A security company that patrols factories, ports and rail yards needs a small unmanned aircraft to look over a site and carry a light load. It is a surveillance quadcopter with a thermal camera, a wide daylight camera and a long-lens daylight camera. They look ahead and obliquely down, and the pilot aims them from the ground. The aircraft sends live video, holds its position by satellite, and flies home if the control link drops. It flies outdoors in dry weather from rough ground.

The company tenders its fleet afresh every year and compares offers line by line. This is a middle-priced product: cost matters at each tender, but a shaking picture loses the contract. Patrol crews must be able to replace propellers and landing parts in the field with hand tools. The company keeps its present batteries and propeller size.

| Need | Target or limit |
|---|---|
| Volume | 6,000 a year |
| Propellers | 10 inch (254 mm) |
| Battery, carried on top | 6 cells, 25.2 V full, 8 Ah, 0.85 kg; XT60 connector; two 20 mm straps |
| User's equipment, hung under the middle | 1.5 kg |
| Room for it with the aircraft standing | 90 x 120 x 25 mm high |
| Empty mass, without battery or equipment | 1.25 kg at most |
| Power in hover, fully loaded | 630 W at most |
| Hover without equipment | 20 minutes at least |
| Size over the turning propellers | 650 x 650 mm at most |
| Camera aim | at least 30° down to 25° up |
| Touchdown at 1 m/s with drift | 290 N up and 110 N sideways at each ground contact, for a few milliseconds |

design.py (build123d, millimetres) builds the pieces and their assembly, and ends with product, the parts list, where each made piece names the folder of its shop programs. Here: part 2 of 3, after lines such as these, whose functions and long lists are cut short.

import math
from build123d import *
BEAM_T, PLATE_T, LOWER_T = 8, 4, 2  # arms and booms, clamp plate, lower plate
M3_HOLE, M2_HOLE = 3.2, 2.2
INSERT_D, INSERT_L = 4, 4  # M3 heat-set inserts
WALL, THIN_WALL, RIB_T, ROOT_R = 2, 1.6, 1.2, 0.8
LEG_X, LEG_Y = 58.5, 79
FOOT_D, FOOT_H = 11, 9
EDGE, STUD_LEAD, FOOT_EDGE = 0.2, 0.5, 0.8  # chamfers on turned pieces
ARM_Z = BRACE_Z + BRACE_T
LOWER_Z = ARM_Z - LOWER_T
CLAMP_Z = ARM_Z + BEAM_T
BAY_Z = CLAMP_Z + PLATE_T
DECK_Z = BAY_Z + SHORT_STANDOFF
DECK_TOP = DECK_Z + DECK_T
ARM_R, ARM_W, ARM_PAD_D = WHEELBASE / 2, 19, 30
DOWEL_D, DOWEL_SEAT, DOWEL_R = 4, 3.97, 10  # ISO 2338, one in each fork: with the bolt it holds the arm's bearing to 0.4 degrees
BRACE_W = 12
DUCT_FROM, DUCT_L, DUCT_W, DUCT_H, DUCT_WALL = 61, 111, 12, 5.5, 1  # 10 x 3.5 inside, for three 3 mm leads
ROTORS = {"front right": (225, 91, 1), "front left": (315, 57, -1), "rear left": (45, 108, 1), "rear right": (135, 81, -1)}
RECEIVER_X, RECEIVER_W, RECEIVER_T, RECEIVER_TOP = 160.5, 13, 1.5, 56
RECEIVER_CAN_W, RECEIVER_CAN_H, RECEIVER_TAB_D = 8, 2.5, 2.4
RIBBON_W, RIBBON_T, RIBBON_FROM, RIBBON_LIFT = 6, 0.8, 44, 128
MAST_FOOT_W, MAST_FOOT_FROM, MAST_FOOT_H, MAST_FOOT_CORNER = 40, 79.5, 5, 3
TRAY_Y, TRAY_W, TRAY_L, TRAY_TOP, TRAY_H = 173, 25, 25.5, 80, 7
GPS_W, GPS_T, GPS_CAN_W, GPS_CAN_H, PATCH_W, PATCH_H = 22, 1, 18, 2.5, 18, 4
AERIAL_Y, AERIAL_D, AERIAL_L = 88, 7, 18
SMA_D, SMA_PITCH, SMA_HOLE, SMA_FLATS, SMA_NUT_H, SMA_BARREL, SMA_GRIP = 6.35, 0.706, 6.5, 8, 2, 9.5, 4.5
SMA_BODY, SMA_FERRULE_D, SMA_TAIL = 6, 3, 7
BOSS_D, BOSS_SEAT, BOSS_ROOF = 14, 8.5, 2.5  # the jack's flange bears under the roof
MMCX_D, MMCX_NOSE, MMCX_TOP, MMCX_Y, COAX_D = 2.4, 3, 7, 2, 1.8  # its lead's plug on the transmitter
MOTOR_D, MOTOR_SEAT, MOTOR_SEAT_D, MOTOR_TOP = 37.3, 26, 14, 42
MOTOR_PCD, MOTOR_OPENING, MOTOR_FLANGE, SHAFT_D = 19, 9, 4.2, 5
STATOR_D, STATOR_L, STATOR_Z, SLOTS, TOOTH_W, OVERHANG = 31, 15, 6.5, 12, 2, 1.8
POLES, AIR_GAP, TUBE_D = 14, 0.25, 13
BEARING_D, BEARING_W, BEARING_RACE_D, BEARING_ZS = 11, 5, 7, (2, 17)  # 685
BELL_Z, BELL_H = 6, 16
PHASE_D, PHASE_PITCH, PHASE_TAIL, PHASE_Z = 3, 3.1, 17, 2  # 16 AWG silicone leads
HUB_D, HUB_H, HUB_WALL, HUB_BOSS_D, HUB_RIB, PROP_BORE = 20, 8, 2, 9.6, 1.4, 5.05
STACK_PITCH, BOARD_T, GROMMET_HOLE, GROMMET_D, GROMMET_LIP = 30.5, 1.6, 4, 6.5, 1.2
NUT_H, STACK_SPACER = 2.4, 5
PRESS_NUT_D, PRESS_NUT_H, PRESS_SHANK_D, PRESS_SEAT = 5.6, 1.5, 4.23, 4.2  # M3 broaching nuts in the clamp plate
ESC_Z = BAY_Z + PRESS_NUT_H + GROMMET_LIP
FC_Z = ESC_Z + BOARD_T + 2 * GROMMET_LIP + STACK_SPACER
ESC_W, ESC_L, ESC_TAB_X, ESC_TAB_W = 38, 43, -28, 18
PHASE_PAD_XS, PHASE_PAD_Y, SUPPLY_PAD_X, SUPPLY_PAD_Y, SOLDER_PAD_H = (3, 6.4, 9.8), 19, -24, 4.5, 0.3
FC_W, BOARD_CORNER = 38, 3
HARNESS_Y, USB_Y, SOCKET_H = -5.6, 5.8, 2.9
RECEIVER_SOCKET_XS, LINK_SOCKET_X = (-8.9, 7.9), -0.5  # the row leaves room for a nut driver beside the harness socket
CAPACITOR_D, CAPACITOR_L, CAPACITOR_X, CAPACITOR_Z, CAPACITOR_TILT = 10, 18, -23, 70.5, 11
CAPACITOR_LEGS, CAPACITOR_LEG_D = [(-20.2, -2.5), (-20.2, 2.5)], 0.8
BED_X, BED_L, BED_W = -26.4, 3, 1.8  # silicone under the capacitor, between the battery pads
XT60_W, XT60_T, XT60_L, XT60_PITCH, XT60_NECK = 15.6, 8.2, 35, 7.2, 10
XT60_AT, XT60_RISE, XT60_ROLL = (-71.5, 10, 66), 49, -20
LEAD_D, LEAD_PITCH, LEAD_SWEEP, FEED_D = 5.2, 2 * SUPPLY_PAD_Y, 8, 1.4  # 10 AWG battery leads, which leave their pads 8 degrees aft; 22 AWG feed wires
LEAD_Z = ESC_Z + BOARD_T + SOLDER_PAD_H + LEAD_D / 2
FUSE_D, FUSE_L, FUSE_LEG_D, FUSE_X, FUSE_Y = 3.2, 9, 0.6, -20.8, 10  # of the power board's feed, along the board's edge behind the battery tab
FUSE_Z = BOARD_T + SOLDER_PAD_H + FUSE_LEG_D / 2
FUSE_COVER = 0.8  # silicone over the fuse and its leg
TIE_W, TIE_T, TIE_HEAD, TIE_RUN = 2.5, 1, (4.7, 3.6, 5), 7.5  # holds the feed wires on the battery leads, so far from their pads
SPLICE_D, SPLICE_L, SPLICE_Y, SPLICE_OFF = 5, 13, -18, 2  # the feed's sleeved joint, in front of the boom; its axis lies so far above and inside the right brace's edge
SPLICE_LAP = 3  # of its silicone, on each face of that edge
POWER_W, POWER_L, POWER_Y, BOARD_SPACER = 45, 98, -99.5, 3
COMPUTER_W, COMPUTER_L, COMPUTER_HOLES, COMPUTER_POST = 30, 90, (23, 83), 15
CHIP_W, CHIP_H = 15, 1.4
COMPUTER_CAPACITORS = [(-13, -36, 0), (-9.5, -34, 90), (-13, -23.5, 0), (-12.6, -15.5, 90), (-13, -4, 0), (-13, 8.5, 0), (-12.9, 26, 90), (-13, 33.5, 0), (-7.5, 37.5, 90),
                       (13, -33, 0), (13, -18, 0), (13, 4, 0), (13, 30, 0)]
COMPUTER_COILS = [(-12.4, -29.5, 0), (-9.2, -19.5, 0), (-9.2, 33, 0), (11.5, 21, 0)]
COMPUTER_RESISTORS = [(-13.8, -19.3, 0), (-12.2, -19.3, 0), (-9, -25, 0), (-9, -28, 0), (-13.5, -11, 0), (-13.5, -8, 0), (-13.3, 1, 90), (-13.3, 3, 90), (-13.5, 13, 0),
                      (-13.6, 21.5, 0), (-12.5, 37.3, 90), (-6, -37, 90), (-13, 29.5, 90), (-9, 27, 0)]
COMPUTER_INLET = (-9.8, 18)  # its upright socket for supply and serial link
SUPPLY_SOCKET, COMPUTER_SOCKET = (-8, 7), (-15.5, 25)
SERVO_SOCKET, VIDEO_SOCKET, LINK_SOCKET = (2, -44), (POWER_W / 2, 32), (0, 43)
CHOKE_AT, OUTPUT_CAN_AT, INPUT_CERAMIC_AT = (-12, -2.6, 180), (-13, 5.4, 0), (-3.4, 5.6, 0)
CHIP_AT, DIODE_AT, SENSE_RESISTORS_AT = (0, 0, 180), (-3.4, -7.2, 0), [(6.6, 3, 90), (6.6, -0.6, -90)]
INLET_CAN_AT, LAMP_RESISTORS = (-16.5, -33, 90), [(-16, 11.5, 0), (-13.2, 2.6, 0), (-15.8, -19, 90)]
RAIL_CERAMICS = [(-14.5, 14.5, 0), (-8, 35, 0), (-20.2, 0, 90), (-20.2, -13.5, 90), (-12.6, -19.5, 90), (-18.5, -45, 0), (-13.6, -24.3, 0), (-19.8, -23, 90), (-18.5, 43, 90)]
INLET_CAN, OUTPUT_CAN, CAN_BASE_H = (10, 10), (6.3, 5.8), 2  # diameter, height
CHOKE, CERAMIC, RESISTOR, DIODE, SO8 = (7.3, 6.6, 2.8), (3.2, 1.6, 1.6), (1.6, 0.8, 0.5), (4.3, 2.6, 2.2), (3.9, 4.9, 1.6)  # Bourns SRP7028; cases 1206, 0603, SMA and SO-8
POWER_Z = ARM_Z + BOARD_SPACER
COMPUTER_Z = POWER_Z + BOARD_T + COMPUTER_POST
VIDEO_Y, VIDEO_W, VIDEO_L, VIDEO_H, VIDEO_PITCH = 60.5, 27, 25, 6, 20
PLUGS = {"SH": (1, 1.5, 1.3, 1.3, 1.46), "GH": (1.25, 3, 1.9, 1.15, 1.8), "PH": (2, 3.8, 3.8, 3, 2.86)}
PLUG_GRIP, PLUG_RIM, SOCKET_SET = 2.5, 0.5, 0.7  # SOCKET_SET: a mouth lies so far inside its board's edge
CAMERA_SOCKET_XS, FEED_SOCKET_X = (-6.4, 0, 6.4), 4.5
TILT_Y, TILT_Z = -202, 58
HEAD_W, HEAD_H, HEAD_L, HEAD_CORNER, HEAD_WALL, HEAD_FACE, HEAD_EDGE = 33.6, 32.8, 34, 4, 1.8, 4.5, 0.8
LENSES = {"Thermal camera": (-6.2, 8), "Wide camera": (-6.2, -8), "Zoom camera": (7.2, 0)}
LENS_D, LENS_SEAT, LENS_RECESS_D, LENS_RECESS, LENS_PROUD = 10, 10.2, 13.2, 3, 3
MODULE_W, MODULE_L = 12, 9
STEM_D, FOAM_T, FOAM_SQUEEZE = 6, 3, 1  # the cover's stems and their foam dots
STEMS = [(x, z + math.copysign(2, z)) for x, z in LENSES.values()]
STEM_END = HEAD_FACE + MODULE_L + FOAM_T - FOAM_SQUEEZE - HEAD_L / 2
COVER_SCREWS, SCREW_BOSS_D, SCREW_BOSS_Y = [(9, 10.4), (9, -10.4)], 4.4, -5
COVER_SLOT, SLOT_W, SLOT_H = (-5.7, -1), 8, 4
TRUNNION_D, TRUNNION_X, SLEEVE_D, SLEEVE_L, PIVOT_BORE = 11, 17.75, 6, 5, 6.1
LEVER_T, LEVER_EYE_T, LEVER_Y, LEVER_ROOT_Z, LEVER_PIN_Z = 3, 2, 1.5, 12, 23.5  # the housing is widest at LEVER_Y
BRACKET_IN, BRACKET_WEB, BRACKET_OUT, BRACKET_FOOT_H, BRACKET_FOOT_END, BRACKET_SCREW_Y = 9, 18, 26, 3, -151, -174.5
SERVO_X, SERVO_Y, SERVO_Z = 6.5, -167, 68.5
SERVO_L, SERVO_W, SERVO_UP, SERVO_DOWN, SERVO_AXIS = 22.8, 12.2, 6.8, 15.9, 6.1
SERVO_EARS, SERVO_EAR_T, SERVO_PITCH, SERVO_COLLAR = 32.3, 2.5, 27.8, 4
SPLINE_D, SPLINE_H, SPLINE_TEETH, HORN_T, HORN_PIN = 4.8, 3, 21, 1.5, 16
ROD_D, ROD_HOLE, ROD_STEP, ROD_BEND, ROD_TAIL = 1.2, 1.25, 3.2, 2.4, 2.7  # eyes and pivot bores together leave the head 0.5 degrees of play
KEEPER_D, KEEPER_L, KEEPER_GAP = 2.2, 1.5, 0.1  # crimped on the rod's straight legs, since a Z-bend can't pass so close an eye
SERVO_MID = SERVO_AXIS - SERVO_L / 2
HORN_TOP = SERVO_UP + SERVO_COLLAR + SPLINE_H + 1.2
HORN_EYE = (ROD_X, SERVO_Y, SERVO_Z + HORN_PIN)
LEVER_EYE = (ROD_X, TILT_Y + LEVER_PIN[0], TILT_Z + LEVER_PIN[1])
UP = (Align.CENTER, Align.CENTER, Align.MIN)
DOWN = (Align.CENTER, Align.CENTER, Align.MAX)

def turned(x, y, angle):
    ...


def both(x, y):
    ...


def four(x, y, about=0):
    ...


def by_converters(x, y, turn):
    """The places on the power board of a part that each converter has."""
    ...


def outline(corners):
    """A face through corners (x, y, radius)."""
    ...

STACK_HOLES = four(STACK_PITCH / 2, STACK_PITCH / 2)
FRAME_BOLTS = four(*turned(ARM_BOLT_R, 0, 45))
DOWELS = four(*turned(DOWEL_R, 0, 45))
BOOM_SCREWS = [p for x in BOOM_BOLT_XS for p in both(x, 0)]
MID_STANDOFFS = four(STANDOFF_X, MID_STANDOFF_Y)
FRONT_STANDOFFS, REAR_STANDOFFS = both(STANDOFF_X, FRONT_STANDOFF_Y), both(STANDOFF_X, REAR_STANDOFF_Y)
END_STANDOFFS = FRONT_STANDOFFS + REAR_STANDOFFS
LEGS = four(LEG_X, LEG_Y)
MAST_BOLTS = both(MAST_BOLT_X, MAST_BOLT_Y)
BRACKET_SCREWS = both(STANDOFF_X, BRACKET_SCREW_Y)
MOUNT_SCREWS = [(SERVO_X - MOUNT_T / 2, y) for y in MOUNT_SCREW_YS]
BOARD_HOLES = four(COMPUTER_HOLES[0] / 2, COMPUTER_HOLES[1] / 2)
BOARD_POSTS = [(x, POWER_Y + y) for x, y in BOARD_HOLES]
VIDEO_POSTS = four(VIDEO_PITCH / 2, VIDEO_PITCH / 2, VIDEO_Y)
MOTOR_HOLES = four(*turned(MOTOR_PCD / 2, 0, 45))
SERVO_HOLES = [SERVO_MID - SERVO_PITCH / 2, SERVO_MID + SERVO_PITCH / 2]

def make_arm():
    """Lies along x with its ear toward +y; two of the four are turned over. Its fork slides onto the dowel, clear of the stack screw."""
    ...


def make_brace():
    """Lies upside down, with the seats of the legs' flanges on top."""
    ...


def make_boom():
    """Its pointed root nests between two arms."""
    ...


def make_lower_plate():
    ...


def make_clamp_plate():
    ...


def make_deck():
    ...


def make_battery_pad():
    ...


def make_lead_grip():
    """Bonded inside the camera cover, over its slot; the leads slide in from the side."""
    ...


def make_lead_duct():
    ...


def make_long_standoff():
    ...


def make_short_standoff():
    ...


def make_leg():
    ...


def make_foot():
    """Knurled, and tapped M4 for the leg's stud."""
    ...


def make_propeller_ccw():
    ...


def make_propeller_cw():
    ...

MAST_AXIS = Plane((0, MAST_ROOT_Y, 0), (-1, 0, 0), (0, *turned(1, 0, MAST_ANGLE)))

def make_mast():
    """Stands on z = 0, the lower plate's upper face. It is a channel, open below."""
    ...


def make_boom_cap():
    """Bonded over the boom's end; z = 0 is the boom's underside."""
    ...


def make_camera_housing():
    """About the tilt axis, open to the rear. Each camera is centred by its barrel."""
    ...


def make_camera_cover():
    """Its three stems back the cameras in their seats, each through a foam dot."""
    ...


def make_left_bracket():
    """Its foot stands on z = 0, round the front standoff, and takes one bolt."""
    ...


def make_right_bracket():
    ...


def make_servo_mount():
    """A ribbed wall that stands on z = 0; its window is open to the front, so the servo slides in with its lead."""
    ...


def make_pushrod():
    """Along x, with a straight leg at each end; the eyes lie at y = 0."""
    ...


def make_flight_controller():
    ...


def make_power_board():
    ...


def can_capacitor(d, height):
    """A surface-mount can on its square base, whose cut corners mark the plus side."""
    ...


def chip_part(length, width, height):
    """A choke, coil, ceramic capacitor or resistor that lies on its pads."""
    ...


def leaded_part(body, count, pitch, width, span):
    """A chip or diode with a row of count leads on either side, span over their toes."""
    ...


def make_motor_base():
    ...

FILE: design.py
def make_motor_core():
    with BuildPart() as core:
        with BuildSketch(Plane.XY.offset(STATOR_Z)):
            Circle(STATOR_D / 2)
            Circle(STATOR_D / 2 - 1, mode=Mode.SUBTRACT)
            with PolarLocations(STATOR_D / 2, SLOTS, 180 / SLOTS):
                Rectangle(3, 1.6, mode=Mode.SUBTRACT)
            with PolarLocations(11, SLOTS):
                Rectangle(8, TOOTH_W)
            Circle(8.5)
            Circle(TUBE_D / 2, mode=Mode.SUBTRACT)
        extrude(amount=STATOR_L)
    return core.part


def make_motor_windings():
    low = STATOR_Z - OVERHANG
    with BuildPart() as coil:
        with BuildSketch(Plane.XY.offset(low)):
            Polygon((8.6, -2.1), (14, -3.4), (14, 3.4), (8.6, 2.1), align=None)
        extrude(amount=STATOR_L + 2 * OVERHANG)
        chamfer(coil.edges().filter_by(lambda e: abs(e.center().X - 11.3) < 0.1), 1.2)
        with Locations((11, 0, STATOR_Z)):
            Box(8, TOOTH_W, STATOR_L, align=UP, mode=Mode.SUBTRACT)
    with BuildPart() as windings:
        with PolarLocations(0, SLOTS):
            add(coil.part)
        with BuildSketch(Plane.XY.offset(low + 0.2)):  # wires from coil to coil
            Circle(10)
            Circle(8.8, mode=Mode.SUBTRACT)
        extrude(amount=1.3)
        with Locations((-9.5, 0, PHASE_Z - 1.4)):
            Box(2.4, 3 * PHASE_PITCH - 0.2, low, align=UP)
        with Locations(*[Plane.ZY.offset(9.5) * Pos(PHASE_Z, k * PHASE_PITCH) for k in (-1, 0, 1)]):
            Cylinder(PHASE_D / 2 - 0.2, PHASE_TAIL - 9.5, align=UP)
    return windings.part


def ring(outer, inner, height):
    with BuildPart() as part:
        Cylinder(outer / 2, height, align=UP)
        Hole(inner / 2)
    return part.part


def make_motor_outer_race():
    return ring(BEARING_D, BEARING_RACE_D + 0.1, BEARING_W)


def make_motor_inner_race():
    return ring(BEARING_RACE_D, SHAFT_D, BEARING_W)


def make_motor_magnet_ring():
    with BuildPart() as bell:
        with BuildSketch(Plane.XY.offset(BELL_Z)):
            Circle(MOTOR_D / 2)
            Circle(STATOR_D / 2 + AIR_GAP, mode=Mode.SUBTRACT)
            with PolarLocations(STATOR_D / 2 + 1, POLES):
                Rectangle(2.4, 1.2, mode=Mode.SUBTRACT)  # between the magnets
        extrude(amount=BELL_H)
    return bell.part


def make_motor_cap():
    rim, roof, r = BELL_Z + BELL_H, STATOR_Z + STATOR_L + OVERHANG + 0.4, MOTOR_D / 2
    window = outline([(8.5, -2.8, 1), (15.2, -6.6, 1.5), (16.4, 0, 12), (15.2, 6.6, 1.5), (8.5, 2.8, 1)])
    with BuildPart() as cap:
        with BuildSketch(Plane.XZ):
            Polygon((SHAFT_D / 2, rim), (BEARING_RACE_D / 2 - 0.1, rim), (BEARING_RACE_D / 2 + 1, roof), (15, roof), (16.2, rim), (r, rim), (r - 0.3, rim + 1), (r - 1.6, rim + 2.2),
                    (MOTOR_SEAT_D / 2, MOTOR_SEAT - 0.6), (MOTOR_SEAT_D / 2, MOTOR_SEAT), (SHAFT_D / 2, MOTOR_SEAT), align=None)
        revolve(axis=Axis.Z)
        with BuildSketch(Plane.XY.offset(rim)):
            with PolarLocations(0, 6):
                add(window)
        extrude(amount=MOTOR_SEAT - rim, mode=Mode.SUBTRACT)
        with Locations((0, 0, MOTOR_SEAT)):
            with PolarLocations(MOTOR_SEAT_D / 2 - 1.4, 12):
                Box(3.4, 0.6, 0.6, mode=Mode.SUBTRACT)  # serrations that grip the propeller
    return cap.part


def make_motor_shaft():
    """With the washer and screw at its lower end that retain the bell."""
    with BuildPart() as shaft:
        with Locations((0, 0, BEARING_ZS[0])):
            Cylinder(SHAFT_D / 2, MOTOR_TOP - BEARING_ZS[0], align=UP)
            chamfer(shaft.edges().group_by(Axis.Z)[-1], 0.5)
            Cylinder(BEARING_RACE_D / 2 - 0.1, 0.6, align=DOWN)
            Cylinder(2.7, 2, align=DOWN)
        with BuildSketch():
            RegularPolygon(1, 6, major_radius=False)
        extrude(amount=1.2, mode=Mode.SUBTRACT)
    return shaft.part


# ---------------------------------------------------------------- bought electronics
def jst_plug(series, pins):
    """Its shoulder is z = 0 and its wires leave along +z; two cut corners key the nose."""
    pitch, beyond, thick, length, _ = PLUGS[series]
    width = (pins - 1) * pitch + beyond
    with BuildPart() as plug:
        Box(width, thick, length, align=DOWN)
        chamfer(plug.edges().filter_by(Axis.Z).group_by(Axis.Y)[0], 0.4)
        Box(width + 2 * PLUG_RIM, thick + 2 * PLUG_RIM, PLUG_GRIP, align=UP)
        chamfer(plug.edges().group_by(Axis.Z)[-1], 0.3)
    return plug.part


def jst_cavity(series, pins):
    pitch, beyond, thick, length, _ = PLUGS[series]
    with BuildPart() as cavity:
        Box((pins - 1) * pitch + beyond + 0.1, thick + 0.1, length + 0.1, align=DOWN)
    return cavity.part


def mouth(series, x, y, way):
    """A side-entry socket on a board that lies on z = 0; way is the bearing in which it opens."""
    return Pos(x, y, BOARD_T + PLUGS[series][-1]) * Rot(0, 0, way + 90) * Rot(90, 0, 0)


ESC_MOUTH = mouth("SH", ESC_W / 2, HARNESS_Y, 0)
CAMERA_MOUTHS = [mouth("SH", x, -COMPUTER_L / 2, -90) for x in CAMERA_SOCKET_XS]
FEED_MOUTH = mouth("SH", FEED_SOCKET_X, COMPUTER_L / 2, 90)
GH_SOCKET_H = SOCKET_H + 0.7
COMPUTER_MOUTH = Pos(*COMPUTER_INLET, BOARD_T + GH_SOCKET_H) * Rot(0, 0, 90)
VIDEO_MOUTH = mouth("SH", VIDEO_W / 2, 0, 0)


def make_speed_controller_board():
    """The battery tab points to -x."""
    with BuildPart() as board:
        with BuildSketch():
            RectangleRounded(ESC_W, ESC_L, BOARD_CORNER)
            with Locations((ESC_TAB_X / 2, 0)):
                RectangleRounded(-ESC_TAB_X, ESC_TAB_W, 2)
        extrude(amount=BOARD_T)
        with Locations(*STACK_HOLES):
            Hole(GROMMET_HOLE / 2)
        with Locations((0, 0, BOARD_T)):
            with Locations(*[p for x in PHASE_PAD_XS for p in four(x, PHASE_PAD_Y)]):
                Box(2.6, 4, SOLDER_PAD_H, align=UP)
            with Locations((SUPPLY_PAD_X + 1, SUPPLY_PAD_Y), (SUPPLY_PAD_X + 1, -SUPPLY_PAD_Y)):
                Box(8.5, 7, SOLDER_PAD_H, align=UP)
        with Locations(*CAPACITOR_LEGS):
            Hole(CAPACITOR_LEG_D / 2 + 0.03)
    return board.part


def make_speed_controller_stage():
    """Twenty-four transistors and the harness socket under a ribbed heat spreader."""
    cavity = jst_cavity("SH", 8)
    with BuildPart() as stage:
        with Locations((0, 0, BOARD_T)):
            with GridLocations(3.8, 7.4, 6, 4):
                Box(3.3, 5, 1, align=UP)
            with Locations((ESC_W / 2 - 2.2, HARNESS_Y)):
                Box(4.4, 10, SOCKET_H, align=UP)
        with BuildSketch(Plane.XY.offset(BOARD_T + 1)):
            RectangleRounded(23, 29, 1.5)
            RectangleRounded(33, 23, 1.5)
        extrude(amount=2.4)
        with Locations((0, 0, BOARD_T + 2.2)):
            with GridLocations(3, 0, 9, 1):
                Box(1.6, ESC_L, 2, align=UP, mode=Mode.SUBTRACT)
        with Locations(ESC_MOUTH):
            add(cavity, mode=Mode.SUBTRACT)
    return stage.part


CAPACITOR_AXIS = Plane((CAPACITOR_X, 0, CAPACITOR_Z - ESC_Z), (0, 1, 0), (-math.cos(math.radians(CAPACITOR_TILT)), 0, math.sin(math.radians(CAPACITOR_TILT))))


def make_capacitor():
    """Lies over the battery tab; z = 0 is the speed controller's underside."""
    with BuildPart() as capacitor:
        with Locations(CAPACITOR_AXIS):
            Cylinder(CAPACITOR_D / 2, CAPACITOR_L, align=UP)
        fillet(capacitor.edges().filter_by(GeomType.CIRCLE), 0.6)
        with Locations(CAPACITOR_AXIS.offset(2.5)):
            Torus(CAPACITOR_D / 2 + 0.4, 0.8, mode=Mode.SUBTRACT)
        for x, y in CAPACITOR_LEGS:
            height = CAPACITOR_Z - ESC_Z
            with BuildLine() as leg:
                FilletPolyline((CAPACITOR_X - 1, y, height), (x, y, height), (x, y, -0.8), radius=1.2)
            with BuildSketch(Plane((CAPACITOR_X - 1, y, height), z_dir=(1, 0, 0))):
                Circle(CAPACITOR_LEG_D / 2)
            sweep(path=leg.line)
    return capacitor.part


def make_capacitor_bed():
    """A bead of silicone that keeps the capacitor from shaking on its legs."""
    with BuildPart() as bed:
        with BuildSketch(Plane.YZ.offset(BED_X - BED_L / 2)):
            side = [(BED_W / 2, BOARD_T), (BED_W / 2, 6), (2.6, 9), (2.6, 11)]
            Polygon(*side, *[(-y, z) for y, z in side[::-1]], align=None)
        extrude(amount=BED_L)
        with Locations(CAPACITOR_AXIS):
            Cylinder(CAPACITOR_D / 2, CAPACITOR_L, align=UP, mode=Mode.SUBTRACT)
    return bed.part


def make_battery_plug():
    """XT60 male plug with its sheath: the leads enter at z = 0, the pack's socket at the top. Its square side, toward +x, is plus; the chamfered side is minus."""
    w, t = XT60_W / 2, XT60_T / 2
    with BuildPart() as plug:
        with BuildSketch(Plane.XY.offset(XT60_NECK)) as section:
            Polygon((w, t), (2 - w, t), (-w, t - 2), (-w, 2 - t), (2 - w, -t), (w, -t), align=None)
        extrude(amount=XT60_L - XT60_NECK)
        extrude(section.sketch, amount=-XT60_NECK, taper=7)  # the sheath closes on the leads
        with BuildSketch(Plane.XY.offset(XT60_L)):
            Polygon((w - 0.9, t - 0.9), (2.4 - w, t - 0.9), (0.9 - w, t - 2.4), (0.9 - w, 2.4 - t), (2.4 - w, 0.9 - t), (w - 0.9, 0.9 - t), align=None)
        extrude(amount=-8, mode=Mode.SUBTRACT)
        with Locations(*[(x, 0, XT60_L - 8) for x, _ in both(XT60_PITCH / 2, 0)]):
            Cylinder(1.75, 7, align=UP)
    return plug.part


def make_feed_fuse():
    """In its sleeve, with one straight leg on the battery tab's plus pad; z = 0 is the speed controller's underside."""
    with BuildPart() as fuse:
        with Locations(Plane((FUSE_X, FUSE_Y, FUSE_Z), z_dir=(0, 1, 0))):
            Cylinder(FUSE_D / 2, FUSE_L, align=UP)
            fillet(fuse.edges().filter_by(GeomType.CIRCLE), 0.8)
            Cylinder(FUSE_LEG_D / 2, FUSE_Y - SUPPLY_PAD_Y, align=DOWN)
    return fuse.part


def make_fuse_bed():
    """Silicone that bonds the fuse to the board's edge and covers its bare leg."""
    board, fuse = make_speed_controller_board(), make_feed_fuse()
    toe, heel, top = SUPPLY_PAD_Y - FUSE_COVER, FUSE_Y + FUSE_L - 1, FUSE_Z + FUSE_D / 2 + FUSE_COVER
    with BuildPart() as bed:
        with BuildSketch(Plane.YZ.offset(-ESC_W / 2)):
            Polygon((toe, 0), (heel, 0), (heel, top), (ESC_TAB_W / 2, top), (toe, FUSE_Z + FUSE_LEG_D / 2 + FUSE_COVER), align=None)
        extrude(amount=FUSE_X + ESC_W / 2 - FUSE_D / 2 - FUSE_COVER)
        add([board, fuse], mode=Mode.SUBTRACT)
    return bed.part


def make_feed_tie():
    """Closed round both battery leads, which run along x, with a feed wire on top of each; its head lies toward -y."""
    width, height = LEAD_PITCH + LEAD_D, LEAD_D + FEED_D
    with BuildPart() as tie:
        with Locations((0, -(width + TIE_HEAD[1]) / 2, FEED_D / 2)):
            Box(*TIE_HEAD)
        fillet(tie.edges().filter_by(Axis.Y), 1)
        with BuildSketch(Plane.YZ):
            with Locations((0, FEED_D / 2)):
                RectangleRounded(width + 2 * TIE_T, height + 2 * TIE_T, LEAD_D / 2 + TIE_T)
                RectangleRounded(width, height, LEAD_D / 2, mode=Mode.SUBTRACT)
        extrude(amount=TIE_W / 2, both=True)
    return tie.part


def make_feed_splice():
    """Two closed-end crimps in one sleeve; all four wires enter at z = 0."""
    with BuildPart() as splice:
        Cone(SPLICE_D / 2, SPLICE_D / 2 - 0.6, SPLICE_L, align=UP)
        fillet(splice.edges().group_by(Axis.Z)[-1], 1.2)
    return splice.part


def make_splice_bed():
    """Silicone between the splice and the brace's edge, which lies toward -x and -y."""
    splice = make_feed_splice()
    with BuildPart() as bed:
        with BuildSketch(Plane.XY.offset(1)):
            edge, far = -SPLICE_OFF, -SPLICE_OFF - SPLICE_LAP
            Polygon((edge, edge), (edge, far), (1, 0), (0, 1), (far, edge), align=None)
        extrude(amount=SPLICE_L - 3)
        add(splice, mode=Mode.SUBTRACT)
    return bed.part


def make_vision_computer():
    small, large = jst_cavity("SH", 4), jst_cavity("GH", 6)
    with BuildPart() as computer:
        with BuildSketch():
            RectangleRounded(COMPUTER_W, COMPUTER_L, BOARD_CORNER)
        extrude(amount=BOARD_T)
        with Locations(*BOARD_HOLES):
            Hole(M2_HOLE / 2)
        with Locations((0, 0, BOARD_T)):
            Box(CHIP_W, CHIP_W, CHIP_H, align=UP)
            with Locations((0, 24), (0, -24)):
                Box(14, 10, 1, align=UP)  # memory and flash
            with Locations((0, 2.2 - COMPUTER_L / 2), (0, COMPUTER_L / 2 - 2.2)):
                Box(18.8, 4.4, SOCKET_H, align=UP)  # camera sockets in front, video socket behind
            with Locations(COMPUTER_INLET):
                Box(3.8, 10.8, GH_SOCKET_H, align=UP)
        with Locations(*CAMERA_MOUTHS, FEED_MOUTH):
            add(small, mode=Mode.SUBTRACT)
        with Locations(COMPUTER_MOUTH):
            add(large, mode=Mode.SUBTRACT)
    return computer.part


def make_heat_sink():
    with BuildPart() as sink:
        Box(22, 24, 9, align=UP)
        with Locations((0, 0, 2)):
            with GridLocations(3, 0, 7, 1):
                Box(2, 24, 7, align=UP, mode=Mode.SUBTRACT)
    return sink.part


def make_video_transmitter():
    cavity = jst_cavity("SH", 4)
    with BuildPart() as radio:
        with BuildSketch():
            RectangleRounded(VIDEO_W, VIDEO_L, 2)
        extrude(amount=VIDEO_H)
        with Locations((0, 0, VIDEO_H - 2)):
            with GridLocations(2.6, 0, 6, 1):
                Box(1.4, VIDEO_L, 2, align=UP, mode=Mode.SUBTRACT)
        with Locations(*four(VIDEO_PITCH / 2, VIDEO_PITCH / 2)):
            Hole(M2_HOLE / 2)
        with Locations((0, MMCX_Y, VIDEO_H)):  # aerial socket
            Cylinder(MMCX_D, MMCX_NOSE, align=DOWN)
            Hole(MMCX_D / 2 + 0.02, MMCX_NOSE + 0.1)
        with Locations(VIDEO_MOUTH):
            add(cavity, mode=Mode.SUBTRACT)
    return radio.part


def make_aerial_plug():
    """Its shoulder is z = 0."""
    with BuildPart() as plug:
        Cylinder(MMCX_D / 2, MMCX_NOSE, align=DOWN)
        chamfer(plug.edges().group_by(Axis.Z)[0], 0.3)
        Cylinder(MMCX_D / 2 + 0.6, MMCX_TOP / 2, align=UP)
        Cylinder(COAX_D / 2 + 0.4, MMCX_TOP, align=UP)
    return plug.part


def make_aerial_jack():
    """Its flange bears up against z = 0; the barrel points up, and the ferrule of its lead to -x."""
    flange = nut(COAX_D, SMA_FLATS, SMA_NUT_H)
    with BuildPart() as jack:
        with Locations((0, 0, -SMA_NUT_H)):
            add(flange)
            Box(SMA_BODY, SMA_BODY, SMA_BODY, align=DOWN)
            Cylinder(SMA_D / 2, SMA_NUT_H + SMA_BARREL, align=UP)
        chamfer(jack.edges().group_by(Axis.Z)[-1], 0.4)
        with Locations(Plane((0, 0, -SMA_NUT_H - SMA_BODY / 2), z_dir=(-1, 0, 0))):
            Cylinder(SMA_FERRULE_D / 2, SMA_TAIL, align=UP)
    return jack.part


def make_video_aerial():
    """Its coupling nut opens at z = 0."""
    coupling = nut(SMA_D, SMA_FLATS, SMA_GRIP)
    with BuildPart() as aerial:
        with Locations((0, 0, SMA_GRIP)):
            Cone(AERIAL_D / 2, AERIAL_D / 2 - 0.5, AERIAL_L - SMA_GRIP, align=UP)
        fillet(aerial.edges().group_by(Axis.Z)[-1], 2)
        add(coupling)
    return aerial.part


def make_satellite_receiver():
    with BuildPart() as receiver:
        with BuildSketch():
            RectangleRounded(GPS_W, GPS_W, 1)
        extrude(amount=GPS_T)
        Box(GPS_CAN_W, GPS_CAN_W, GPS_CAN_H, align=DOWN)
    return receiver.part


def make_satellite_patch():
    with BuildPart() as patch:
        with BuildSketch():
            RectangleRounded(PATCH_W, PATCH_W, 1.5)
        extrude(amount=PATCH_H - 0.3)
    return patch.part

def make_satellite_electrode():
    with BuildPart() as electrode:
        with BuildSketch():
            RectangleRounded(PATCH_W - 1, PATCH_W - 1, 1)
        extrude(amount=0.3)
        with Locations((1.5, 0, 0.3)):
            Cylinder(1, 0.3, align=UP)  # feed pin
    return electrode.part


def make_control_receiver():
    with BuildPart() as receiver:
        with BuildSketch():
            RectangleRounded(RECEIVER_W, RECEIVER_W, 0.6)
        extrude(amount=RECEIVER_T)
        with Locations((0, -RECEIVER_W / 2), (0, RECEIVER_W / 2)):  # soldered tabs of its shield
            Cylinder(RECEIVER_TAB_D / 2, RECEIVER_T / 2, align=UP)
        with BuildSketch():
            RectangleRounded(RECEIVER_CAN_W, RECEIVER_CAN_W, 1)
        extrude(amount=-RECEIVER_CAN_H)
    return receiver.part


def make_receiver_ribbon():
    """Lies on the boom, z = 0, and rises to the receiver's edge."""
    end, rise = RECEIVER_X - RECEIVER_W / 2, RECEIVER_TOP - RECEIVER_T - CLAMP_Z
    with BuildPart() as ribbon:
        with BuildSketch(Plane.XZ):
            with BuildLine():
                for z in (0, RIBBON_T):
                    Line((RIBBON_FROM, z), (RIBBON_LIFT, z))
                    Spline((RIBBON_LIFT, z), (end, rise + z), tangents=((1, 0), (1, 0)))
                Line((RIBBON_FROM, 0), (RIBBON_FROM, RIBBON_T))
                Line((end, rise), (end, rise + RIBBON_T))
            make_face()
        extrude(amount=RIBBON_W / 2, both=True)
    return ribbon.part


def camera_module(glass_d):
    """Looks along +z; its shoulder is z = 0."""
    with BuildPart() as camera:
        Box(MODULE_W, MODULE_W, MODULE_L, align=DOWN)
        Cylinder(LENS_D / 2, LENS_PROUD, align=UP)
        chamfer(camera.edges().group_by(Axis.Z)[-1], 0.4)
        with Locations((0, 0, LENS_PROUD)):
            CounterSinkHole(glass_d / 2, LENS_D / 2 - 0.8, depth=2, counter_sink_angle=130)
    return camera.part


def camera_lens(glass_d):
    with BuildPart() as lens:
        with BuildSketch(Plane.XZ):
            with BuildLine():
                Polyline((0, 1.5), (0, 0), (glass_d / 2, 0), (glass_d / 2, 0.8))
                TangentArc((0, 1.5), (glass_d / 2, 0.8), tangent=(1, 0))
            make_face()
        revolve(axis=Axis.Z)
    return lens.part


def make_servo_case():
    """The ears' underside is z = 0, the output turns about z."""
    with BuildPart() as case:
        with BuildSketch(Plane.XY.offset(-SERVO_DOWN)):
            with Locations((SERVO_MID, 0)):
                RectangleRounded(SERVO_L, SERVO_W, 0.6)
        extrude(amount=SERVO_DOWN + SERVO_UP)
        with BuildSketch(Plane.XY.offset(3.6), Plane.XY.offset(-10.2)):  # seams between lid, middle and floor
            with Locations((SERVO_MID, 0)):
                Rectangle(SERVO_L + 1, SERVO_W + 1)
                Rectangle(SERVO_L - 0.5, SERVO_W - 0.5, mode=Mode.SUBTRACT)
        extrude(amount=0.25, mode=Mode.SUBTRACT)
        with BuildSketch():
            with Locations((SERVO_MID, 0)):
                RectangleRounded(SERVO_EARS, SERVO_W, 1)
            with Locations(*[(h, 0) for h in SERVO_HOLES]):
                Circle(M2_HOLE / 2 + 0.05, mode=Mode.SUBTRACT)
        extrude(amount=SERVO_EAR_T)
        with BuildSketch(Plane.XY.offset(SERVO_UP)):
            Circle(5.8)
            with Locations((-6.6, 0)):
                Circle(2.8)
        extrude(amount=SERVO_COLLAR)
        with Locations((0, 0, SERVO_UP + SERVO_COLLAR)):
            Hole(SPLINE_D / 2 + 0.05, SERVO_COLLAR)
    return case.part


def make_servo_output():
    """The output shaft with its 21-tooth spline."""
    top = SERVO_UP + SERVO_COLLAR + SPLINE_H
    with BuildPart() as output:
        with Locations((0, 0, top)):
            Cylinder(SPLINE_D / 2, SERVO_COLLAR + SPLINE_H - 0.05, align=DOWN)
            with PolarLocations(SPLINE_D / 2, SPLINE_TEETH):
                Box(0.5, 0.35, SPLINE_H - 0.4, align=DOWN, mode=Mode.SUBTRACT)
            Hole(1, 5)
    return output.part


def make_servo_horn():
    top = SERVO_UP + SERVO_COLLAR + SPLINE_H
    with BuildPart() as horn:  # its holes are drilled to fit the pushrod
        with Locations((0, 0, HORN_TOP)):
            Cylinder(SPLINE_D / 2 + 1.2, HORN_TOP - top + SPLINE_H - 0.5, align=DOWN)
        with BuildSketch(Plane.XY.offset(HORN_TOP)):
            Circle(2.8)
            with Locations((HORN_PIN, 0)):
                Circle(1.9)
            make_hull()
            with Locations(*[(HORN_PIN - 2.5 * k, 0) for k in range(4)]):
                Circle(ROD_HOLE / 2, mode=Mode.SUBTRACT)
        extrude(amount=-HORN_T)
        with BuildSketch(Plane.XY.offset(top)):
            Circle(SPLINE_D / 2)
            with PolarLocations(SPLINE_D / 2, SPLINE_TEETH):
                Rectangle(0.45, 0.3, mode=Mode.SUBTRACT)
        extrude(amount=-SPLINE_H, mode=Mode.SUBTRACT)
        Hole(M2_HOLE / 2)
    return horn.part


# ---------------------------------------------------------------- fasteners
def screw(d, length, head_d, head_h, crown, key):
    """The head bears on z = 0; crown is the diameter of its flat top."""
    with BuildPart() as part:
        with BuildSketch(Plane.XZ):
            with BuildLine():
                Polyline((crown / 2, head_h), (0, head_h), (0, -length), (0.38 * d, -length), (d / 2, 0.12 * d - length), (d / 2, 0), (head_d / 2, 0),
                         (head_d / 2, max(head_h - 0.9 * (head_d - crown) / 2, 0.25)))
                RadiusArc((head_d / 2, max(head_h - 0.9 * (head_d - crown) / 2, 0.25)), (crown / 2, head_h), -(head_d - crown))
            make_face()
        revolve(axis=Axis.Z)
        with BuildSketch(Plane.XY.offset(head_h)):
            RegularPolygon(key / 2, 6, major_radius=False)
        extrude(amount=-0.55 * head_h, mode=Mode.SUBTRACT)
    return part.part


def button_screw(length):
    return screw(3, length, 5.7, 1.65, 2.4, 2)


def cap_screw(length):
    return screw(2, length, 3.8, 2, 3.4, 1.5)


def tapping_screw(length):
    with BuildPart() as part:
        Cylinder(2.1, 1.8, align=UP)
        fillet(part.edges().group_by(Axis.Z)[-1], 0.7)
        Cylinder(1.1, length - 1.8, align=DOWN)
        with Locations((0, 0, 1.8 - length)):
            Cone(0.2, 1.1, 1.8, align=DOWN)
        with Locations((0, 0, 1.8)):
            Box(2.2, 0.5, 2, mode=Mode.SUBTRACT)
            Box(0.5, 2.2, 2, mode=Mode.SUBTRACT)
    return part.part


def make_sunk_screw():
    with BuildPart() as part:
        Cone(1.5, 3.36, 1.86, align=DOWN)
        Cylinder(1.5, 8, align=DOWN)
        with BuildSketch():
            RegularPolygon(1, 6, major_radius=False)
        extrude(amount=-1.1, mode=Mode.SUBTRACT)
    return part.part


def nut(d, flats, height, collar=0):
    """Also the hexagon standoff; collar is the height of a lock nut's nylon insert."""
    with BuildPart() as part:
        Cylinder(0.58 * flats, height, align=UP)
        chamfer(part.edges().filter_by(GeomType.CIRCLE), 0.07 * flats)
        with BuildSketch():
            RegularPolygon(flats / 2, 6, major_radius=False)
        extrude(amount=height, mode=Mode.INTERSECT)
        if collar:
            with Locations((0, 0, height)):
                Cone(0.47 * flats, 0.4 * flats, collar, align=UP)
        Hole(d / 2)
    return part.part


def make_propeller_nut():
    """DIN 6926: a lock nut on a flange."""
    hexagon = nut(SHAFT_D, 8, 5.4, 1.7)
    with BuildPart() as part:
        add(hexagon)
        Cylinder(5.9, 1, align=UP)
        with Locations((0, 0, 1)):
            Cone(5.9, 4, 0.8, align=UP)
        Hole(SHAFT_D / 2)
    return part.part


def make_press_nut():
    """Its head bears on z = 0."""
    with BuildPart() as part:
        Cylinder(PRESS_NUT_D / 2, PRESS_NUT_H, align=UP)
        Cylinder(PRESS_SHANK_D / 2, PRESS_NUT_H, align=DOWN)
        chamfer(part.edges().group_by(Axis.Z)[0], EDGE)
        Hole(1.5)
    return part.part


def make_dowel():
    with BuildPart() as dowel:
        Cylinder(DOWEL_D / 2, LOWER_T + BEAM_T + PLATE_T, align=UP)
        chamfer(dowel.edges().filter_by(GeomType.CIRCLE), 0.4)
    return dowel.part


def make_foam_dot():
    """As it sits, squeezed by a third."""
    with BuildPart() as dot:
        Cylinder(STEM_D / 2, FOAM_T - FOAM_SQUEEZE, align=UP)
    return dot.part


def make_grommet():
    """Its groove takes a board that lies on z = 0."""
    with BuildPart() as grommet:
        with Locations((0, 0, -GROMMET_LIP), (0, 0, BOARD_T)):
            Cylinder(GROMMET_D / 2, GROMMET_LIP, align=UP)
        fillet(grommet.edges().filter_by(GeomType.CIRCLE), 0.3)
        Cylinder(GROMMET_HOLE / 2, BOARD_T, align=UP)
        Hole(1.52)
    return grommet.part


# ---------------------------------------------------------------- assembly
def at(points, z, below=False):
    return [Pos(x, y, z) * Rot(180 * below, 0, 0) for x, y in points]


def on_board(board, places):
    return [board * Pos(x, y, BOARD_T) * Rot(0, 0, turn) for x, y, turn in places]


def copies(name, first, last=None):
    return [f"{name}-{k}" for k in (range(first, last + 1) if last else range(1, first + 1))]


def point(place, *p):
    return list((place * Pos(*p)).position)


def lead(d, finish, *corners, bodies=()):
    """A cable along straight runs between corners, bent at four diameters; bodies carry its first runs, and None leaves a run free."""
    corners, through = [Vector(c) for c in corners], []
    runs = [b - a for a, b in zip(corners, corners[1:])]
    sets = [0, *(max(max(4 * d, 5) * math.tan(math.radians(a.get_angle(b)) / 2), d) for a, b in zip(runs, runs[1:])), 0]
    for k, run in enumerate(runs):
        way, share = run.normalized(), min(1, run.length / max(sets[k] + sets[k + 1], 0.01))
        ends = [corners[k] + way * sets[k] * share, corners[k + 1] - way * sets[k + 1] * share]
        if (ends[1] - ends[0]).length < d:
            ends = ends[:1] if k == 0 else ends[1:] if k == len(runs) - 1 else [(ends[0] + ends[1]) / 2]
        body = bodies[k] if k < len(bodies) else "frame"
        through += [[body, [round(v, 2) for v in p], [round(v, 3) for v in way]] for p in ends if body]
    return {"d": d, "finish": finish, "through": through}


def leads(count, pitch, across, d, finish, *corners):
    """Wires side by side, mitred at each corner; across is the way of their row at the start."""
    corners, row = [Vector(c) for c in corners], Vector(across)
    ways, rows = [(b - a).normalized() for a, b in zip(corners, corners[1:])], [row]
    for u, v in zip(ways, ways[1:]):
        rows.append(row - u * (row.dot(u + v) / u.dot(u + v)))
        row = rows[-1] - v * rows[-1].dot(v)
    return [lead(d, finish, *[c + r * (k - (count - 1) / 2) * pitch for c, r in zip(corners, [*rows, row])]) for k in range(count)]


if __name__ == "__main__":
    arms = [Rot(0, 0, bearing) for bearing, _, _ in ROTORS.values()]
    motors = [arm * Pos(ARM_R, 0, CLAMP_Z) for arm in arms]
    hubs = [Pos(motor.position) * Pos(0, 0, MOTOR_SEAT) * Rot(0, 0, blade) for motor, (_, blade, _) in zip(motors, ROTORS.values())]
    sides = [Rot(0, 0, 180), Rot(0, 0, 0)]
    head = Pos(0, TILT_Y, TILT_Z)
    lenses = [head * Plane.XZ.offset(HEAD_L / 2 - HEAD_FACE).location * Pos(*p) for p in LENSES.values()]
    trunnions = [head * Plane.ZY.offset(TRUNNION_X).location, head * Plane.YZ.offset(TRUNNION_X).location]
    servo = Plane((SERVO_X, SERVO_Y, SERVO_Z), (0, 0, 1), (1, 0, 0)).location
    rod_way = Vector(LEVER_EYE) - Vector(HORN_EYE)
    pushrod = Plane(HORN_EYE, rod_way, rod_way.cross(Vector(1, 0, 0))).location
    keepers = [Pos(eye) * Plane.ZY.offset(thick / 2 + KEEPER_GAP).location for eye, thick in ((HORN_EYE, HORN_T), (LEVER_EYE, LEVER_EYE_T))]
    plug = Pos(XT60_AT) * Rot(0, XT60_RISE - 90, 0) * Rot(0, 0, 90 + XT60_ROLL)
    mast_axis = Pos(0, 0, ARM_Z) * MAST_AXIS.location
    jack, aerial_plug = Pos(0, AERIAL_Y, ARM_Z + BOSS_SEAT) * Rot(0, 0, 90), Pos(0, VIDEO_Y + MMCX_Y, POWER_Z + VIDEO_H)
    splice = Plane((BRACE_W / 2 + SPLICE_OFF - LEG_X, SPLICE_Y, ARM_Z + SPLICE_OFF), (0, 0, 1), (0, 1, 0)).location
    tie = Pos(SUPPLY_PAD_X, 0, LEAD_Z) * Rot(0, 0, 180 - LEAD_SWEEP) * Pos(TIE_RUN, 0, 0)
    esc, controller, power, computer, video = Pos(0, 0, ESC_Z), Pos(0, 0, FC_Z), Pos(0, POWER_Y, POWER_Z), Pos(0, POWER_Y, COMPUTER_Z), Pos(0, VIDEO_Y, POWER_Z)
    lock_nuts = [*at(FRAME_BOLTS + MAST_BOLTS, LOWER_Z, True), *at(STACK_HOLES, FC_Z + BOARD_T + GROMMET_LIP), *at(BOOM_SCREWS, LOWER_Z, True), *at(BRACKET_SCREWS, ARM_Z + BRACKET_FOOT_H)]
    fc_edge, power_edge = FC_W / 2 - SOCKET_SET, POWER_W / 2 - SOCKET_SET
    harness_plugs = [esc * ESC_MOUTH, controller * mouth("SH", fc_edge, HARNESS_Y, 0)]
    satellite_plug = controller * mouth("SH", 0, fc_edge, 90)
    receiver_plugs = [controller * mouth("SH", x, -fc_edge, -90) for x in RECEIVER_SOCKET_XS]
    link_plugs = [controller * mouth("SH", LINK_SOCKET_X, -fc_edge, -90), power * Pos(LINK_SOCKET[0], LINK_SOCKET[1] + 0.45, BOARD_T + SOCKET_H)]
    camera_plugs = [computer * place for place in CAMERA_MOUTHS]
    feed_plugs = [computer * FEED_MOUTH, video * VIDEO_MOUTH]
    supply_plug = power * mouth("PH", SUPPLY_SOCKET[0] + SOCKET_SET, SUPPLY_SOCKET[1], 180)
    upright_gh = Pos(0, 0.4, BOARD_T + GH_SOCKET_H)
    computer_plugs = [power * Pos(*COMPUTER_SOCKET) * Rot(0, 0, 90) * upright_gh, computer * COMPUTER_MOUTH]
    video_plug = power * mouth("GH", power_edge, VIDEO_SOCKET[1], 0)
    servo_plug = power * Pos(*SERVO_SOCKET) * upright_gh

    arm, brace, boom, duct, leg, foot = make_arm(), make_brace(), make_boom(), make_lead_duct(), make_leg(), make_foot()
    long_standoff, short_standoff, boom_cap, grommet = make_long_standoff(), make_short_standoff(), make_boom_cap(), make_grommet()
    ccw, cw, receiver, ribbon = make_propeller_ccw(), make_propeller_cw(), make_control_receiver(), make_receiver_ribbon()
    base, core, windings, magnets, cap, shaft = make_motor_base(), make_motor_core(), make_motor_windings(), make_motor_magnet_ring(), make_motor_cap(), make_motor_shaft()
    outer_race, inner_race = make_motor_outer_race(), make_motor_inner_race()
    m3 = {length: button_screw(length) for length in (10, 12, 18, 20, 35)}
    m2 = {length: cap_screw(length) for length in (5, 6, 12, 16)}
    sunk_screw, tapping, foam_dot, press_nut = make_sunk_screw(), tapping_screw(9.5), make_foam_dot(), make_press_nut()
    lock_nut, prop_nut, post = nut(3, 5.5, NUT_H, 1.6), make_propeller_nut(), nut(2, 4, COMPUTER_POST)
    frame_spacer, stack_spacer, sleeve = nut(3, 5.5, BEAM_T), ring(6, M3_HOLE, STACK_SPACER), ring(SLEEVE_D, M3_HOLE, SLEEVE_L)
    board_spacer, small_nut = nut(2, 4, BOARD_SPACER), nut(2, 4, 1.6)
    component, coil, resistor = chip_part(2, 3.2, 1.4), chip_part(3.4, 3.4, 2), chip_part(1.2, 2, 0.6)
    choke, ceramic, output_can = chip_part(*CHOKE), chip_part(*CERAMIC), can_capacitor(*OUTPUT_CAN)
    converter, diode, small_resistor = leaded_part(SO8, 4, 1.27, 0.4, 6), leaded_part(DIODE, 1, 0, 1.5, 5.2), chip_part(*RESISTOR)
    resistors = on_board(power, [place for about in SENSE_RESISTORS_AT for place in by_converters(*about)] + LAMP_RESISTORS)
    output_cans, ceramics = on_board(power, by_converters(*OUTPUT_CAN_AT)), on_board(power, by_converters(*INPUT_CERAMIC_AT) + RAIL_CERAMICS)
    dowel, keeper = make_dowel(), ring(KEEPER_D, ROD_D, KEEPER_L)
    sh4, sh5, sh8, gh6 = jst_plug("SH", 4), jst_plug("SH", 5), jst_plug("SH", 8), jst_plug("GH", 6)
    with BuildPart() as insert:
        Cylinder(INSERT_D / 2, INSERT_L, align=DOWN)
        Hole(1.5)

    assembly = Compound(children=[
        Pos(0, 0, LOWER_Z) * make_lower_plate(),  # Lower plate-1
        Pos(0, 0, CLAMP_Z) * make_clamp_plate(),  # Clamp plate-1
        *[place * (Pos(0, 0, CLAMP_Z) * Rot(180, 0, 0) if k % 2 else Pos(0, 0, ARM_Z)) * arm for k, place in enumerate(arms)],  # Arm
        *[Pos(x, 0, ARM_Z) * Rot(180, 0, 90) * brace for x in (-LEG_X, LEG_X)],  # Brace
        *[side * Pos(0, 0, ARM_Z) * boom for side in sides],  # Boom
        *[place * frame_spacer for place in at(MID_STANDOFFS, ARM_Z)],  # Frame spacer
        *[place * m3[20] for place in at(FRAME_BOLTS, BAY_Z)],  # Frame bolt
        *[place * dowel for place in at(DOWELS, LOWER_Z)],  # Dowel
        *[place * m3[20] for place in at(BOOM_SCREWS, BAY_Z)],  # Boom screw
        *[place * lock_nut for place in lock_nuts],  # Lock nut
        *[place * leg for place in at(LEGS, FOOT_H)],  # Leg
        *[place * foot for place in at(LEGS, 0)],  # Foot
        *[place * m3[18] for place in at(LEGS, CLAMP_Z)],  # Leg screw
        *[place * m3[20] for place in at(MID_STANDOFFS, LOWER_Z, True)],  # Long screw
        *[place * short_standoff for place in at(MID_STANDOFFS, BAY_Z)],  # Short standoff
        *[place * long_standoff for place in at(END_STANDOFFS, ARM_Z)],  # Long standoff
        *[place * m3[10] for place in at(END_STANDOFFS, LOWER_Z, True)],  # Standoff screw
        Pos(0, 0, DECK_Z) * make_deck(),  # Deck-1
        Pos(0, 0, DECK_TOP) * make_battery_pad(),  # Battery pad-1
        *[place * m3[10] for place in at(FRONT_STANDOFFS, DECK_TOP)],  # Deck screw
        *[place * sunk_screw for place in at(REAR_STANDOFFS, DECK_TOP - 0.04)],  # Rear deck screw
        *[place * sunk_screw for place in at(MID_STANDOFFS, DECK_TOP - 0.04)],  # Sunk screw
        *[place * Pos(DUCT_FROM, 0, CLAMP_Z + DUCT_H / 2) * duct for place in arms],  # Lead duct
        *[motor * base for motor in motors],  # Motor base
        *[motor * core for motor in motors],  # Motor core
        *[motor * windings for motor in motors],  # Motor windings
        *[motor * Pos(0, 0, z) * outer_race for motor in motors for z in BEARING_ZS],  # Motor outer race
        *[motor * Pos(0, 0, z) * inner_race for motor in motors for z in BEARING_ZS],  # Motor inner race
        *[motor * magnets for motor in motors],  # Motor magnet ring
        *[motor * cap for motor in motors],  # Motor cap
        *[motor * shaft for motor in motors],  # Motor shaft
        *[motor * place * m3[12] for motor in motors for place in at(MOTOR_HOLES, -BEAM_T, True)],  # Motor screw
        *[hub * ccw for hub in hubs[0::2]],  # Propeller CCW
        *[hub * cw for hub in hubs[1::2]],  # Propeller CW
        *[hub * Pos(0, 0, HUB_H) * prop_nut for hub in hubs],  # Propeller nut
        *[place * m3[35] for place in at(STACK_HOLES, LOWER_Z, True)],  # Stack screw
        *[place * press_nut for place in at(STACK_HOLES, BAY_Z)],  # Press nut
        *[place * grommet for place in at(STACK_HOLES, ESC_Z) + at(STACK_HOLES, FC_Z)],  # Grommet
        *[place * stack_spacer for place in at(STACK_HOLES, ESC_Z + BOARD_T + GROMMET_LIP)],  # Stack spacer
        esc * make_speed_controller_board(),  # Speed controller board-1
        esc * make_speed_controller_stage(),  # Speed controller stage-1
        esc * make_capacitor(),  # Capacitor-1
        esc * make_capacitor_bed(),  # Capacitor bed-1
        plug * make_battery_plug(),  # Battery plug-1
        esc * make_feed_fuse(),  # Feed fuse-1
        esc * make_fuse_bed(),  # Fuse bed-1
        tie * make_feed_tie(),  # Feed tie-1
        splice * make_feed_splice(),  # Feed splice-1
        splice * make_splice_bed(),  # Splice bed-1
        controller * make_flight_controller(),  # Flight controller-1
        *[place * board_spacer for place in at(BOARD_POSTS + VIDEO_POSTS, ARM_Z)],  # Board spacer
        power * make_power_board(),  # Power board-1
        on_board(power, [INLET_CAN_AT])[0] * can_capacitor(*INLET_CAN),  # Inlet capacitor-1
        output_cans[0] * output_can,  # Video capacitor-1
        *[place * output_can for place in output_cans[1:]],  # Output capacitor
        *[place * choke for place in on_board(power, by_converters(*CHOKE_AT))],  # Choke
        *[place * ceramic for place in ceramics],  # Ceramic capacitor
        *[place * converter for place in on_board(power, by_converters(*CHIP_AT))],  # Converter
        *[place * diode for place in on_board(power, by_converters(*DIODE_AT))],  # Catch diode
        *[place * small_resistor for place in resistors],  # Resistor
        *[place * post for place in at(BOARD_POSTS, POWER_Z + BOARD_T)],  # Computer post
        *[place * m2[12] for place in at(BOARD_POSTS, LOWER_Z, True)],  # Board screw
        computer * make_vision_computer(),  # Vision computer-1
        *[place * component for place in on_board(computer, COMPUTER_CAPACITORS)],  # Computer component
        *[place * coil for place in on_board(computer, COMPUTER_COILS)],  # Computer coil
        *[place * resistor for place in on_board(computer, COMPUTER_RESISTORS)],  # Computer resistor
        Pos(0, POWER_Y, COMPUTER_Z + BOARD_T + CHIP_H) * make_heat_sink(),  # Heat sink-1
        *[place * m2[6] for place in at(BOARD_POSTS, COMPUTER_Z + BOARD_T)],  # Computer screw
        video * make_video_transmitter(),  # Video transmitter-1
        *[place * m2[16] for place in at(VIDEO_POSTS, LOWER_Z, True)],  # Transmitter screw
        *[place * small_nut for place in at(VIDEO_POSTS, POWER_Z + VIDEO_H)],  # Transmitter nut
        Pos(0, 0, ARM_Z) * make_mast(),  # Mast-1
        *[place * m3[12] for place in at(MAST_BOLTS, ARM_Z + MAST_FOOT_H)],  # Mast bolt
        aerial_plug * make_aerial_plug(),  # Aerial plug-1
        jack * make_aerial_jack(),  # Aerial jack-1
        jack * Pos(0, 0, BOSS_ROOF) * nut(SMA_D, SMA_FLATS, SMA_NUT_H),  # Aerial nut-1
        jack * Pos(0, 0, SMA_BARREL - SMA_GRIP) * make_video_aerial(),  # Video aerial-1
        Pos(0, TRAY_Y, TRAY_TOP) * make_satellite_receiver(),  # Satellite receiver-1
        Pos(0, TRAY_Y, TRAY_TOP + GPS_T) * make_satellite_patch(),  # Satellite patch-1
        Pos(0, TRAY_Y, TRAY_TOP + GPS_T + PATCH_H - 0.3) * make_satellite_electrode(),  # Satellite electrode-1
        *[side * Pos(0, 0, ARM_Z) * boom_cap for side in sides],  # Boom cap
        *[side * Pos(RECEIVER_X, 0, RECEIVER_TOP - RECEIVER_T) * receiver for side in sides],  # Control receiver
        *[side * Pos(0, 0, CLAMP_Z) * ribbon for side in sides],  # Receiver ribbon
        Pos(0, 0, ARM_Z) * make_left_bracket(),  # Left bracket-1
        Pos(0, 0, ARM_Z) * make_right_bracket(),  # Right bracket-1
        *[place * insert.part for place in trunnions],  # Insert
        *[place * m3[10] for place in at(BRACKET_SCREWS, LOWER_Z, True)],  # Bracket screw
        head * make_camera_housing(),  # Camera housing-1
        head * make_camera_cover(),  # Camera cover-1
        *[head * Plane.XZ.offset(-STEM_END).location * Pos(*p) * foam_dot for p in STEMS],  # Foam dot
        head * Plane.XZ.offset(HEAD_WALL - HEAD_L / 2).location * Pos(*COVER_SLOT) * make_lead_grip(),  # Lead grip-1
        *[head * Plane.ZX.offset(SCREW_BOSS_Y + THIN_WALL).location * Pos(z, x) * tapping for x, z in COVER_SCREWS],  # Cover screw
        lenses[0] * camera_module(8),  # Thermal camera-1
        lenses[1] * camera_module(6),  # Wide camera-1
        lenses[2] * camera_module(6),  # Zoom camera-1
        lenses[0] * Pos(0, 0, LENS_PROUD - 2) * camera_lens(8),  # Thermal lens-1
        lenses[1] * Pos(0, 0, LENS_PROUD - 2) * camera_lens(6),  # Wide lens-1
        lenses[2] * Pos(0, 0, LENS_PROUD - 2) * camera_lens(6),  # Zoom lens-1
        *[place * sleeve for place in trunnions],  # Pivot sleeve
        *[place * Pos(0, 0, SLEEVE_L) * m3[10] for place in trunnions],  # Pivot screw
        Pos(0, 0, ARM_Z) * make_servo_mount(),  # Servo mount-1
        *[place * tapping for place in at(MOUNT_SCREWS, LOWER_Z, True)],  # Mount screw
        servo * make_servo_case(),  # Servo case-1
        servo * make_servo_output(),  # Servo output-1
        servo * make_servo_horn(),  # Servo horn-1
        servo * Pos(0, 0, HORN_TOP) * m2[5],  # Horn screw-1
        *[servo * Pos(h, 0, SERVO_EAR_T) * tapping for h in SERVO_HOLES],  # Servo screw
        pushrod * make_pushrod(),  # Pushrod-1
        *[place * keeper for place in keepers],  # Rod keeper
        *[place * sh8 for place in harness_plugs],  # Harness plug
        *[place * sh4 for place in receiver_plugs + camera_plugs + feed_plugs],  # Signal plug
        *[place * sh5 for place in link_plugs],  # Link plug

        *[place * gh6 for place in computer_plugs],  # Computer plug
        satellite_plug * jst_plug("SH", 6),  # Satellite plug-1
        supply_plug * jst_plug("PH", 2),  # Supply plug-1
        video_plug * jst_plug("GH", 2),  # Video plug-1
        servo_plug * jst_plug("GH", 3),  # Servo plug-1
    ])

    LAMINATE = {"material": "phenolic laminate", "finish": "#2b2b2d plastic"}
    CARBON = {"material": "carbon laminate", "finish": "#1c1c1e plastic"}
    NYLON = {"material": "PA6-GF30", "finish": "#303032 plastic"}
    ANODISED = {"material": "aluminium 6061-T6", "finish": "black anodised"}
    IVORY = {"material": "PA66", "finish": "#d8d2c0 plastic"}
    BLACK, BRIGHT = {"finish": "blackened steel"}, {"finish": "stainless steel"}
    GOLD = {"material": "brass", "finish": "brass"}
    CAN = {"material": "aluminium", "finish": "aluminium"}
    SILICONE = {"bought": "neutral-cure silicone adhesive", "material": "silicone", "finish": "black rubber"}
    PROPELLER = {"material": "PA6-GF30", "finish": "#2a2a2a plastic", "grams": 16.5}
    MOTOR = {"bought": "brushless outrunner motor 3115, 900 KV, 25.2 V 58 A, shaft 5"}
    ESC = {"bought": "4-in-1 brushless speed controller 25.2 V, 60 A a channel, with current sensor"}
    COMPUTER = {"bought": "vision computer module 5 V 5 W, three camera inputs, with heat sink"}
    GPS = {"bought": "satellite receiver and compass module 5 V 0.3 W, 18 mm ceramic patch"}
    RECEIVER = {"bought": "2.4 GHz control receiver module 5 V 0.4 W, patch aerial, flat lead"}
    SERVO = {"bought": "hobby servo micro 13 g, metal gears, 0.18 N m, 5 V 0.8 A"}
    THERMAL = {"bought": "thermal camera module 256 x 192, 5 V 0.4 W"}
    WIDE = {"bought": "daylight camera module 1080p, wide lens, 5 V 0.6 W"}
    ZOOM = {"bought": "daylight camera module 1080p, long lens, 5 V 0.6 W"}

    def thread(male, d, pitch, start, end, x=0, y=0):
        return {"male": male, "d": d, "pitch": pitch, "from": [x, y, start], "to": [x, y, end]}

    def put(names, way=None, travel=40, **more):
        return {"put": names, **({"from": list(way), "travel": travel} if way else {}), **more}

    ABOVE, BELOW = (0, 0, 1), (0, 0, -1)
    stators = [[f"Motor base-{k}", f"Motor core-{k}", f"Motor windings-{k}", *copies("Motor outer race", 2 * k - 1, 2 * k)] for k in range(1, 5)]
    bells = [[f"Motor magnet ring-{k}", f"Motor cap-{k}", f"Motor shaft-{k}", *copies("Motor inner race", 2 * k - 1, 2 * k)] for k in range(1, 5)]
    propellers = ["Propeller CCW-1", "Propeller CW-1", "Propeller CCW-2", "Propeller CW-2"]
    power_parts = ["Inlet capacitor-1", "Video capacitor-1", *copies("Output capacitor", 2), *copies("Choke", 3), *copies("Ceramic capacitor", len(ceramics)),
                   *copies("Converter", 3), *copies("Catch diode", 3), *copies("Resistor", len(resistors))]
    computer_parts = [*copies("Computer component", len(COMPUTER_CAPACITORS)), *copies("Computer coil", len(COMPUTER_COILS)), *copies("Computer resistor", len(COMPUTER_RESISTORS))]
    cameras = [[f"{name}-1", f"{name.split()[0]} lens-1"] for name in LENSES]

    def phase(x_sign, y_sign, k):
        """One of a motor's three leads: along the arm, through the duct, over the clamp plate to its pad."""
        across, inside = (1 - k) * PHASE_PITCH, CLAMP_Z + DUCT_H / 2
        pad = ESC_Z + BOARD_T + SOLDER_PAD_H + PHASE_D / 2
        run = [(*turned(r, across, 45), z) for r, z in ((ARM_R - PHASE_TAIL, CLAMP_Z + PHASE_Z), (DUCT_FROM + DUCT_L + 20, CLAMP_Z + PHASE_Z), (DUCT_FROM + DUCT_L + 8, inside),
                                                        (DUCT_FROM - 3, inside), (47 + 0.4 * across, BAY_Z + 4.5))]
        run += [(PHASE_PAD_XS[k], PHASE_PAD_Y + 12.4 + across, pad), (PHASE_PAD_XS[k], PHASE_PAD_Y, pad)]
        return lead(PHASE_D, "black rubber", *[(x_sign * x, y_sign * y, z) for x, y, z in run])

    def battery_lead(side, finish):
        y, run = side * SUPPLY_PAD_Y, turned(2 * TIE_RUN, 0, 180 - LEAD_SWEEP)
        return lead(LEAD_D, finish, (SUPPLY_PAD_X, y, LEAD_Z), (SUPPLY_PAD_X + run[0], y + run[1], LEAD_Z), point(plug, side * XT60_PITCH / 2, 0, -10.5), point(plug, side * XT60_PITCH / 2, 0, 0))

    floor_z, over_stack = ARM_Z + 1.5, FC_Z + BOARD_T + SOCKET_H + 1  # heights at which leads run

    def out_of(plug, across=0, run=5.2):
        """A lead's first run, straight out of its plug."""
        return [point(plug, across, 0, PLUG_GRIP), point(plug, across, 0, PLUG_GRIP + run)]

    def into(plug, across=0, run=5.2):
        return out_of(plug, across, run)[::-1]
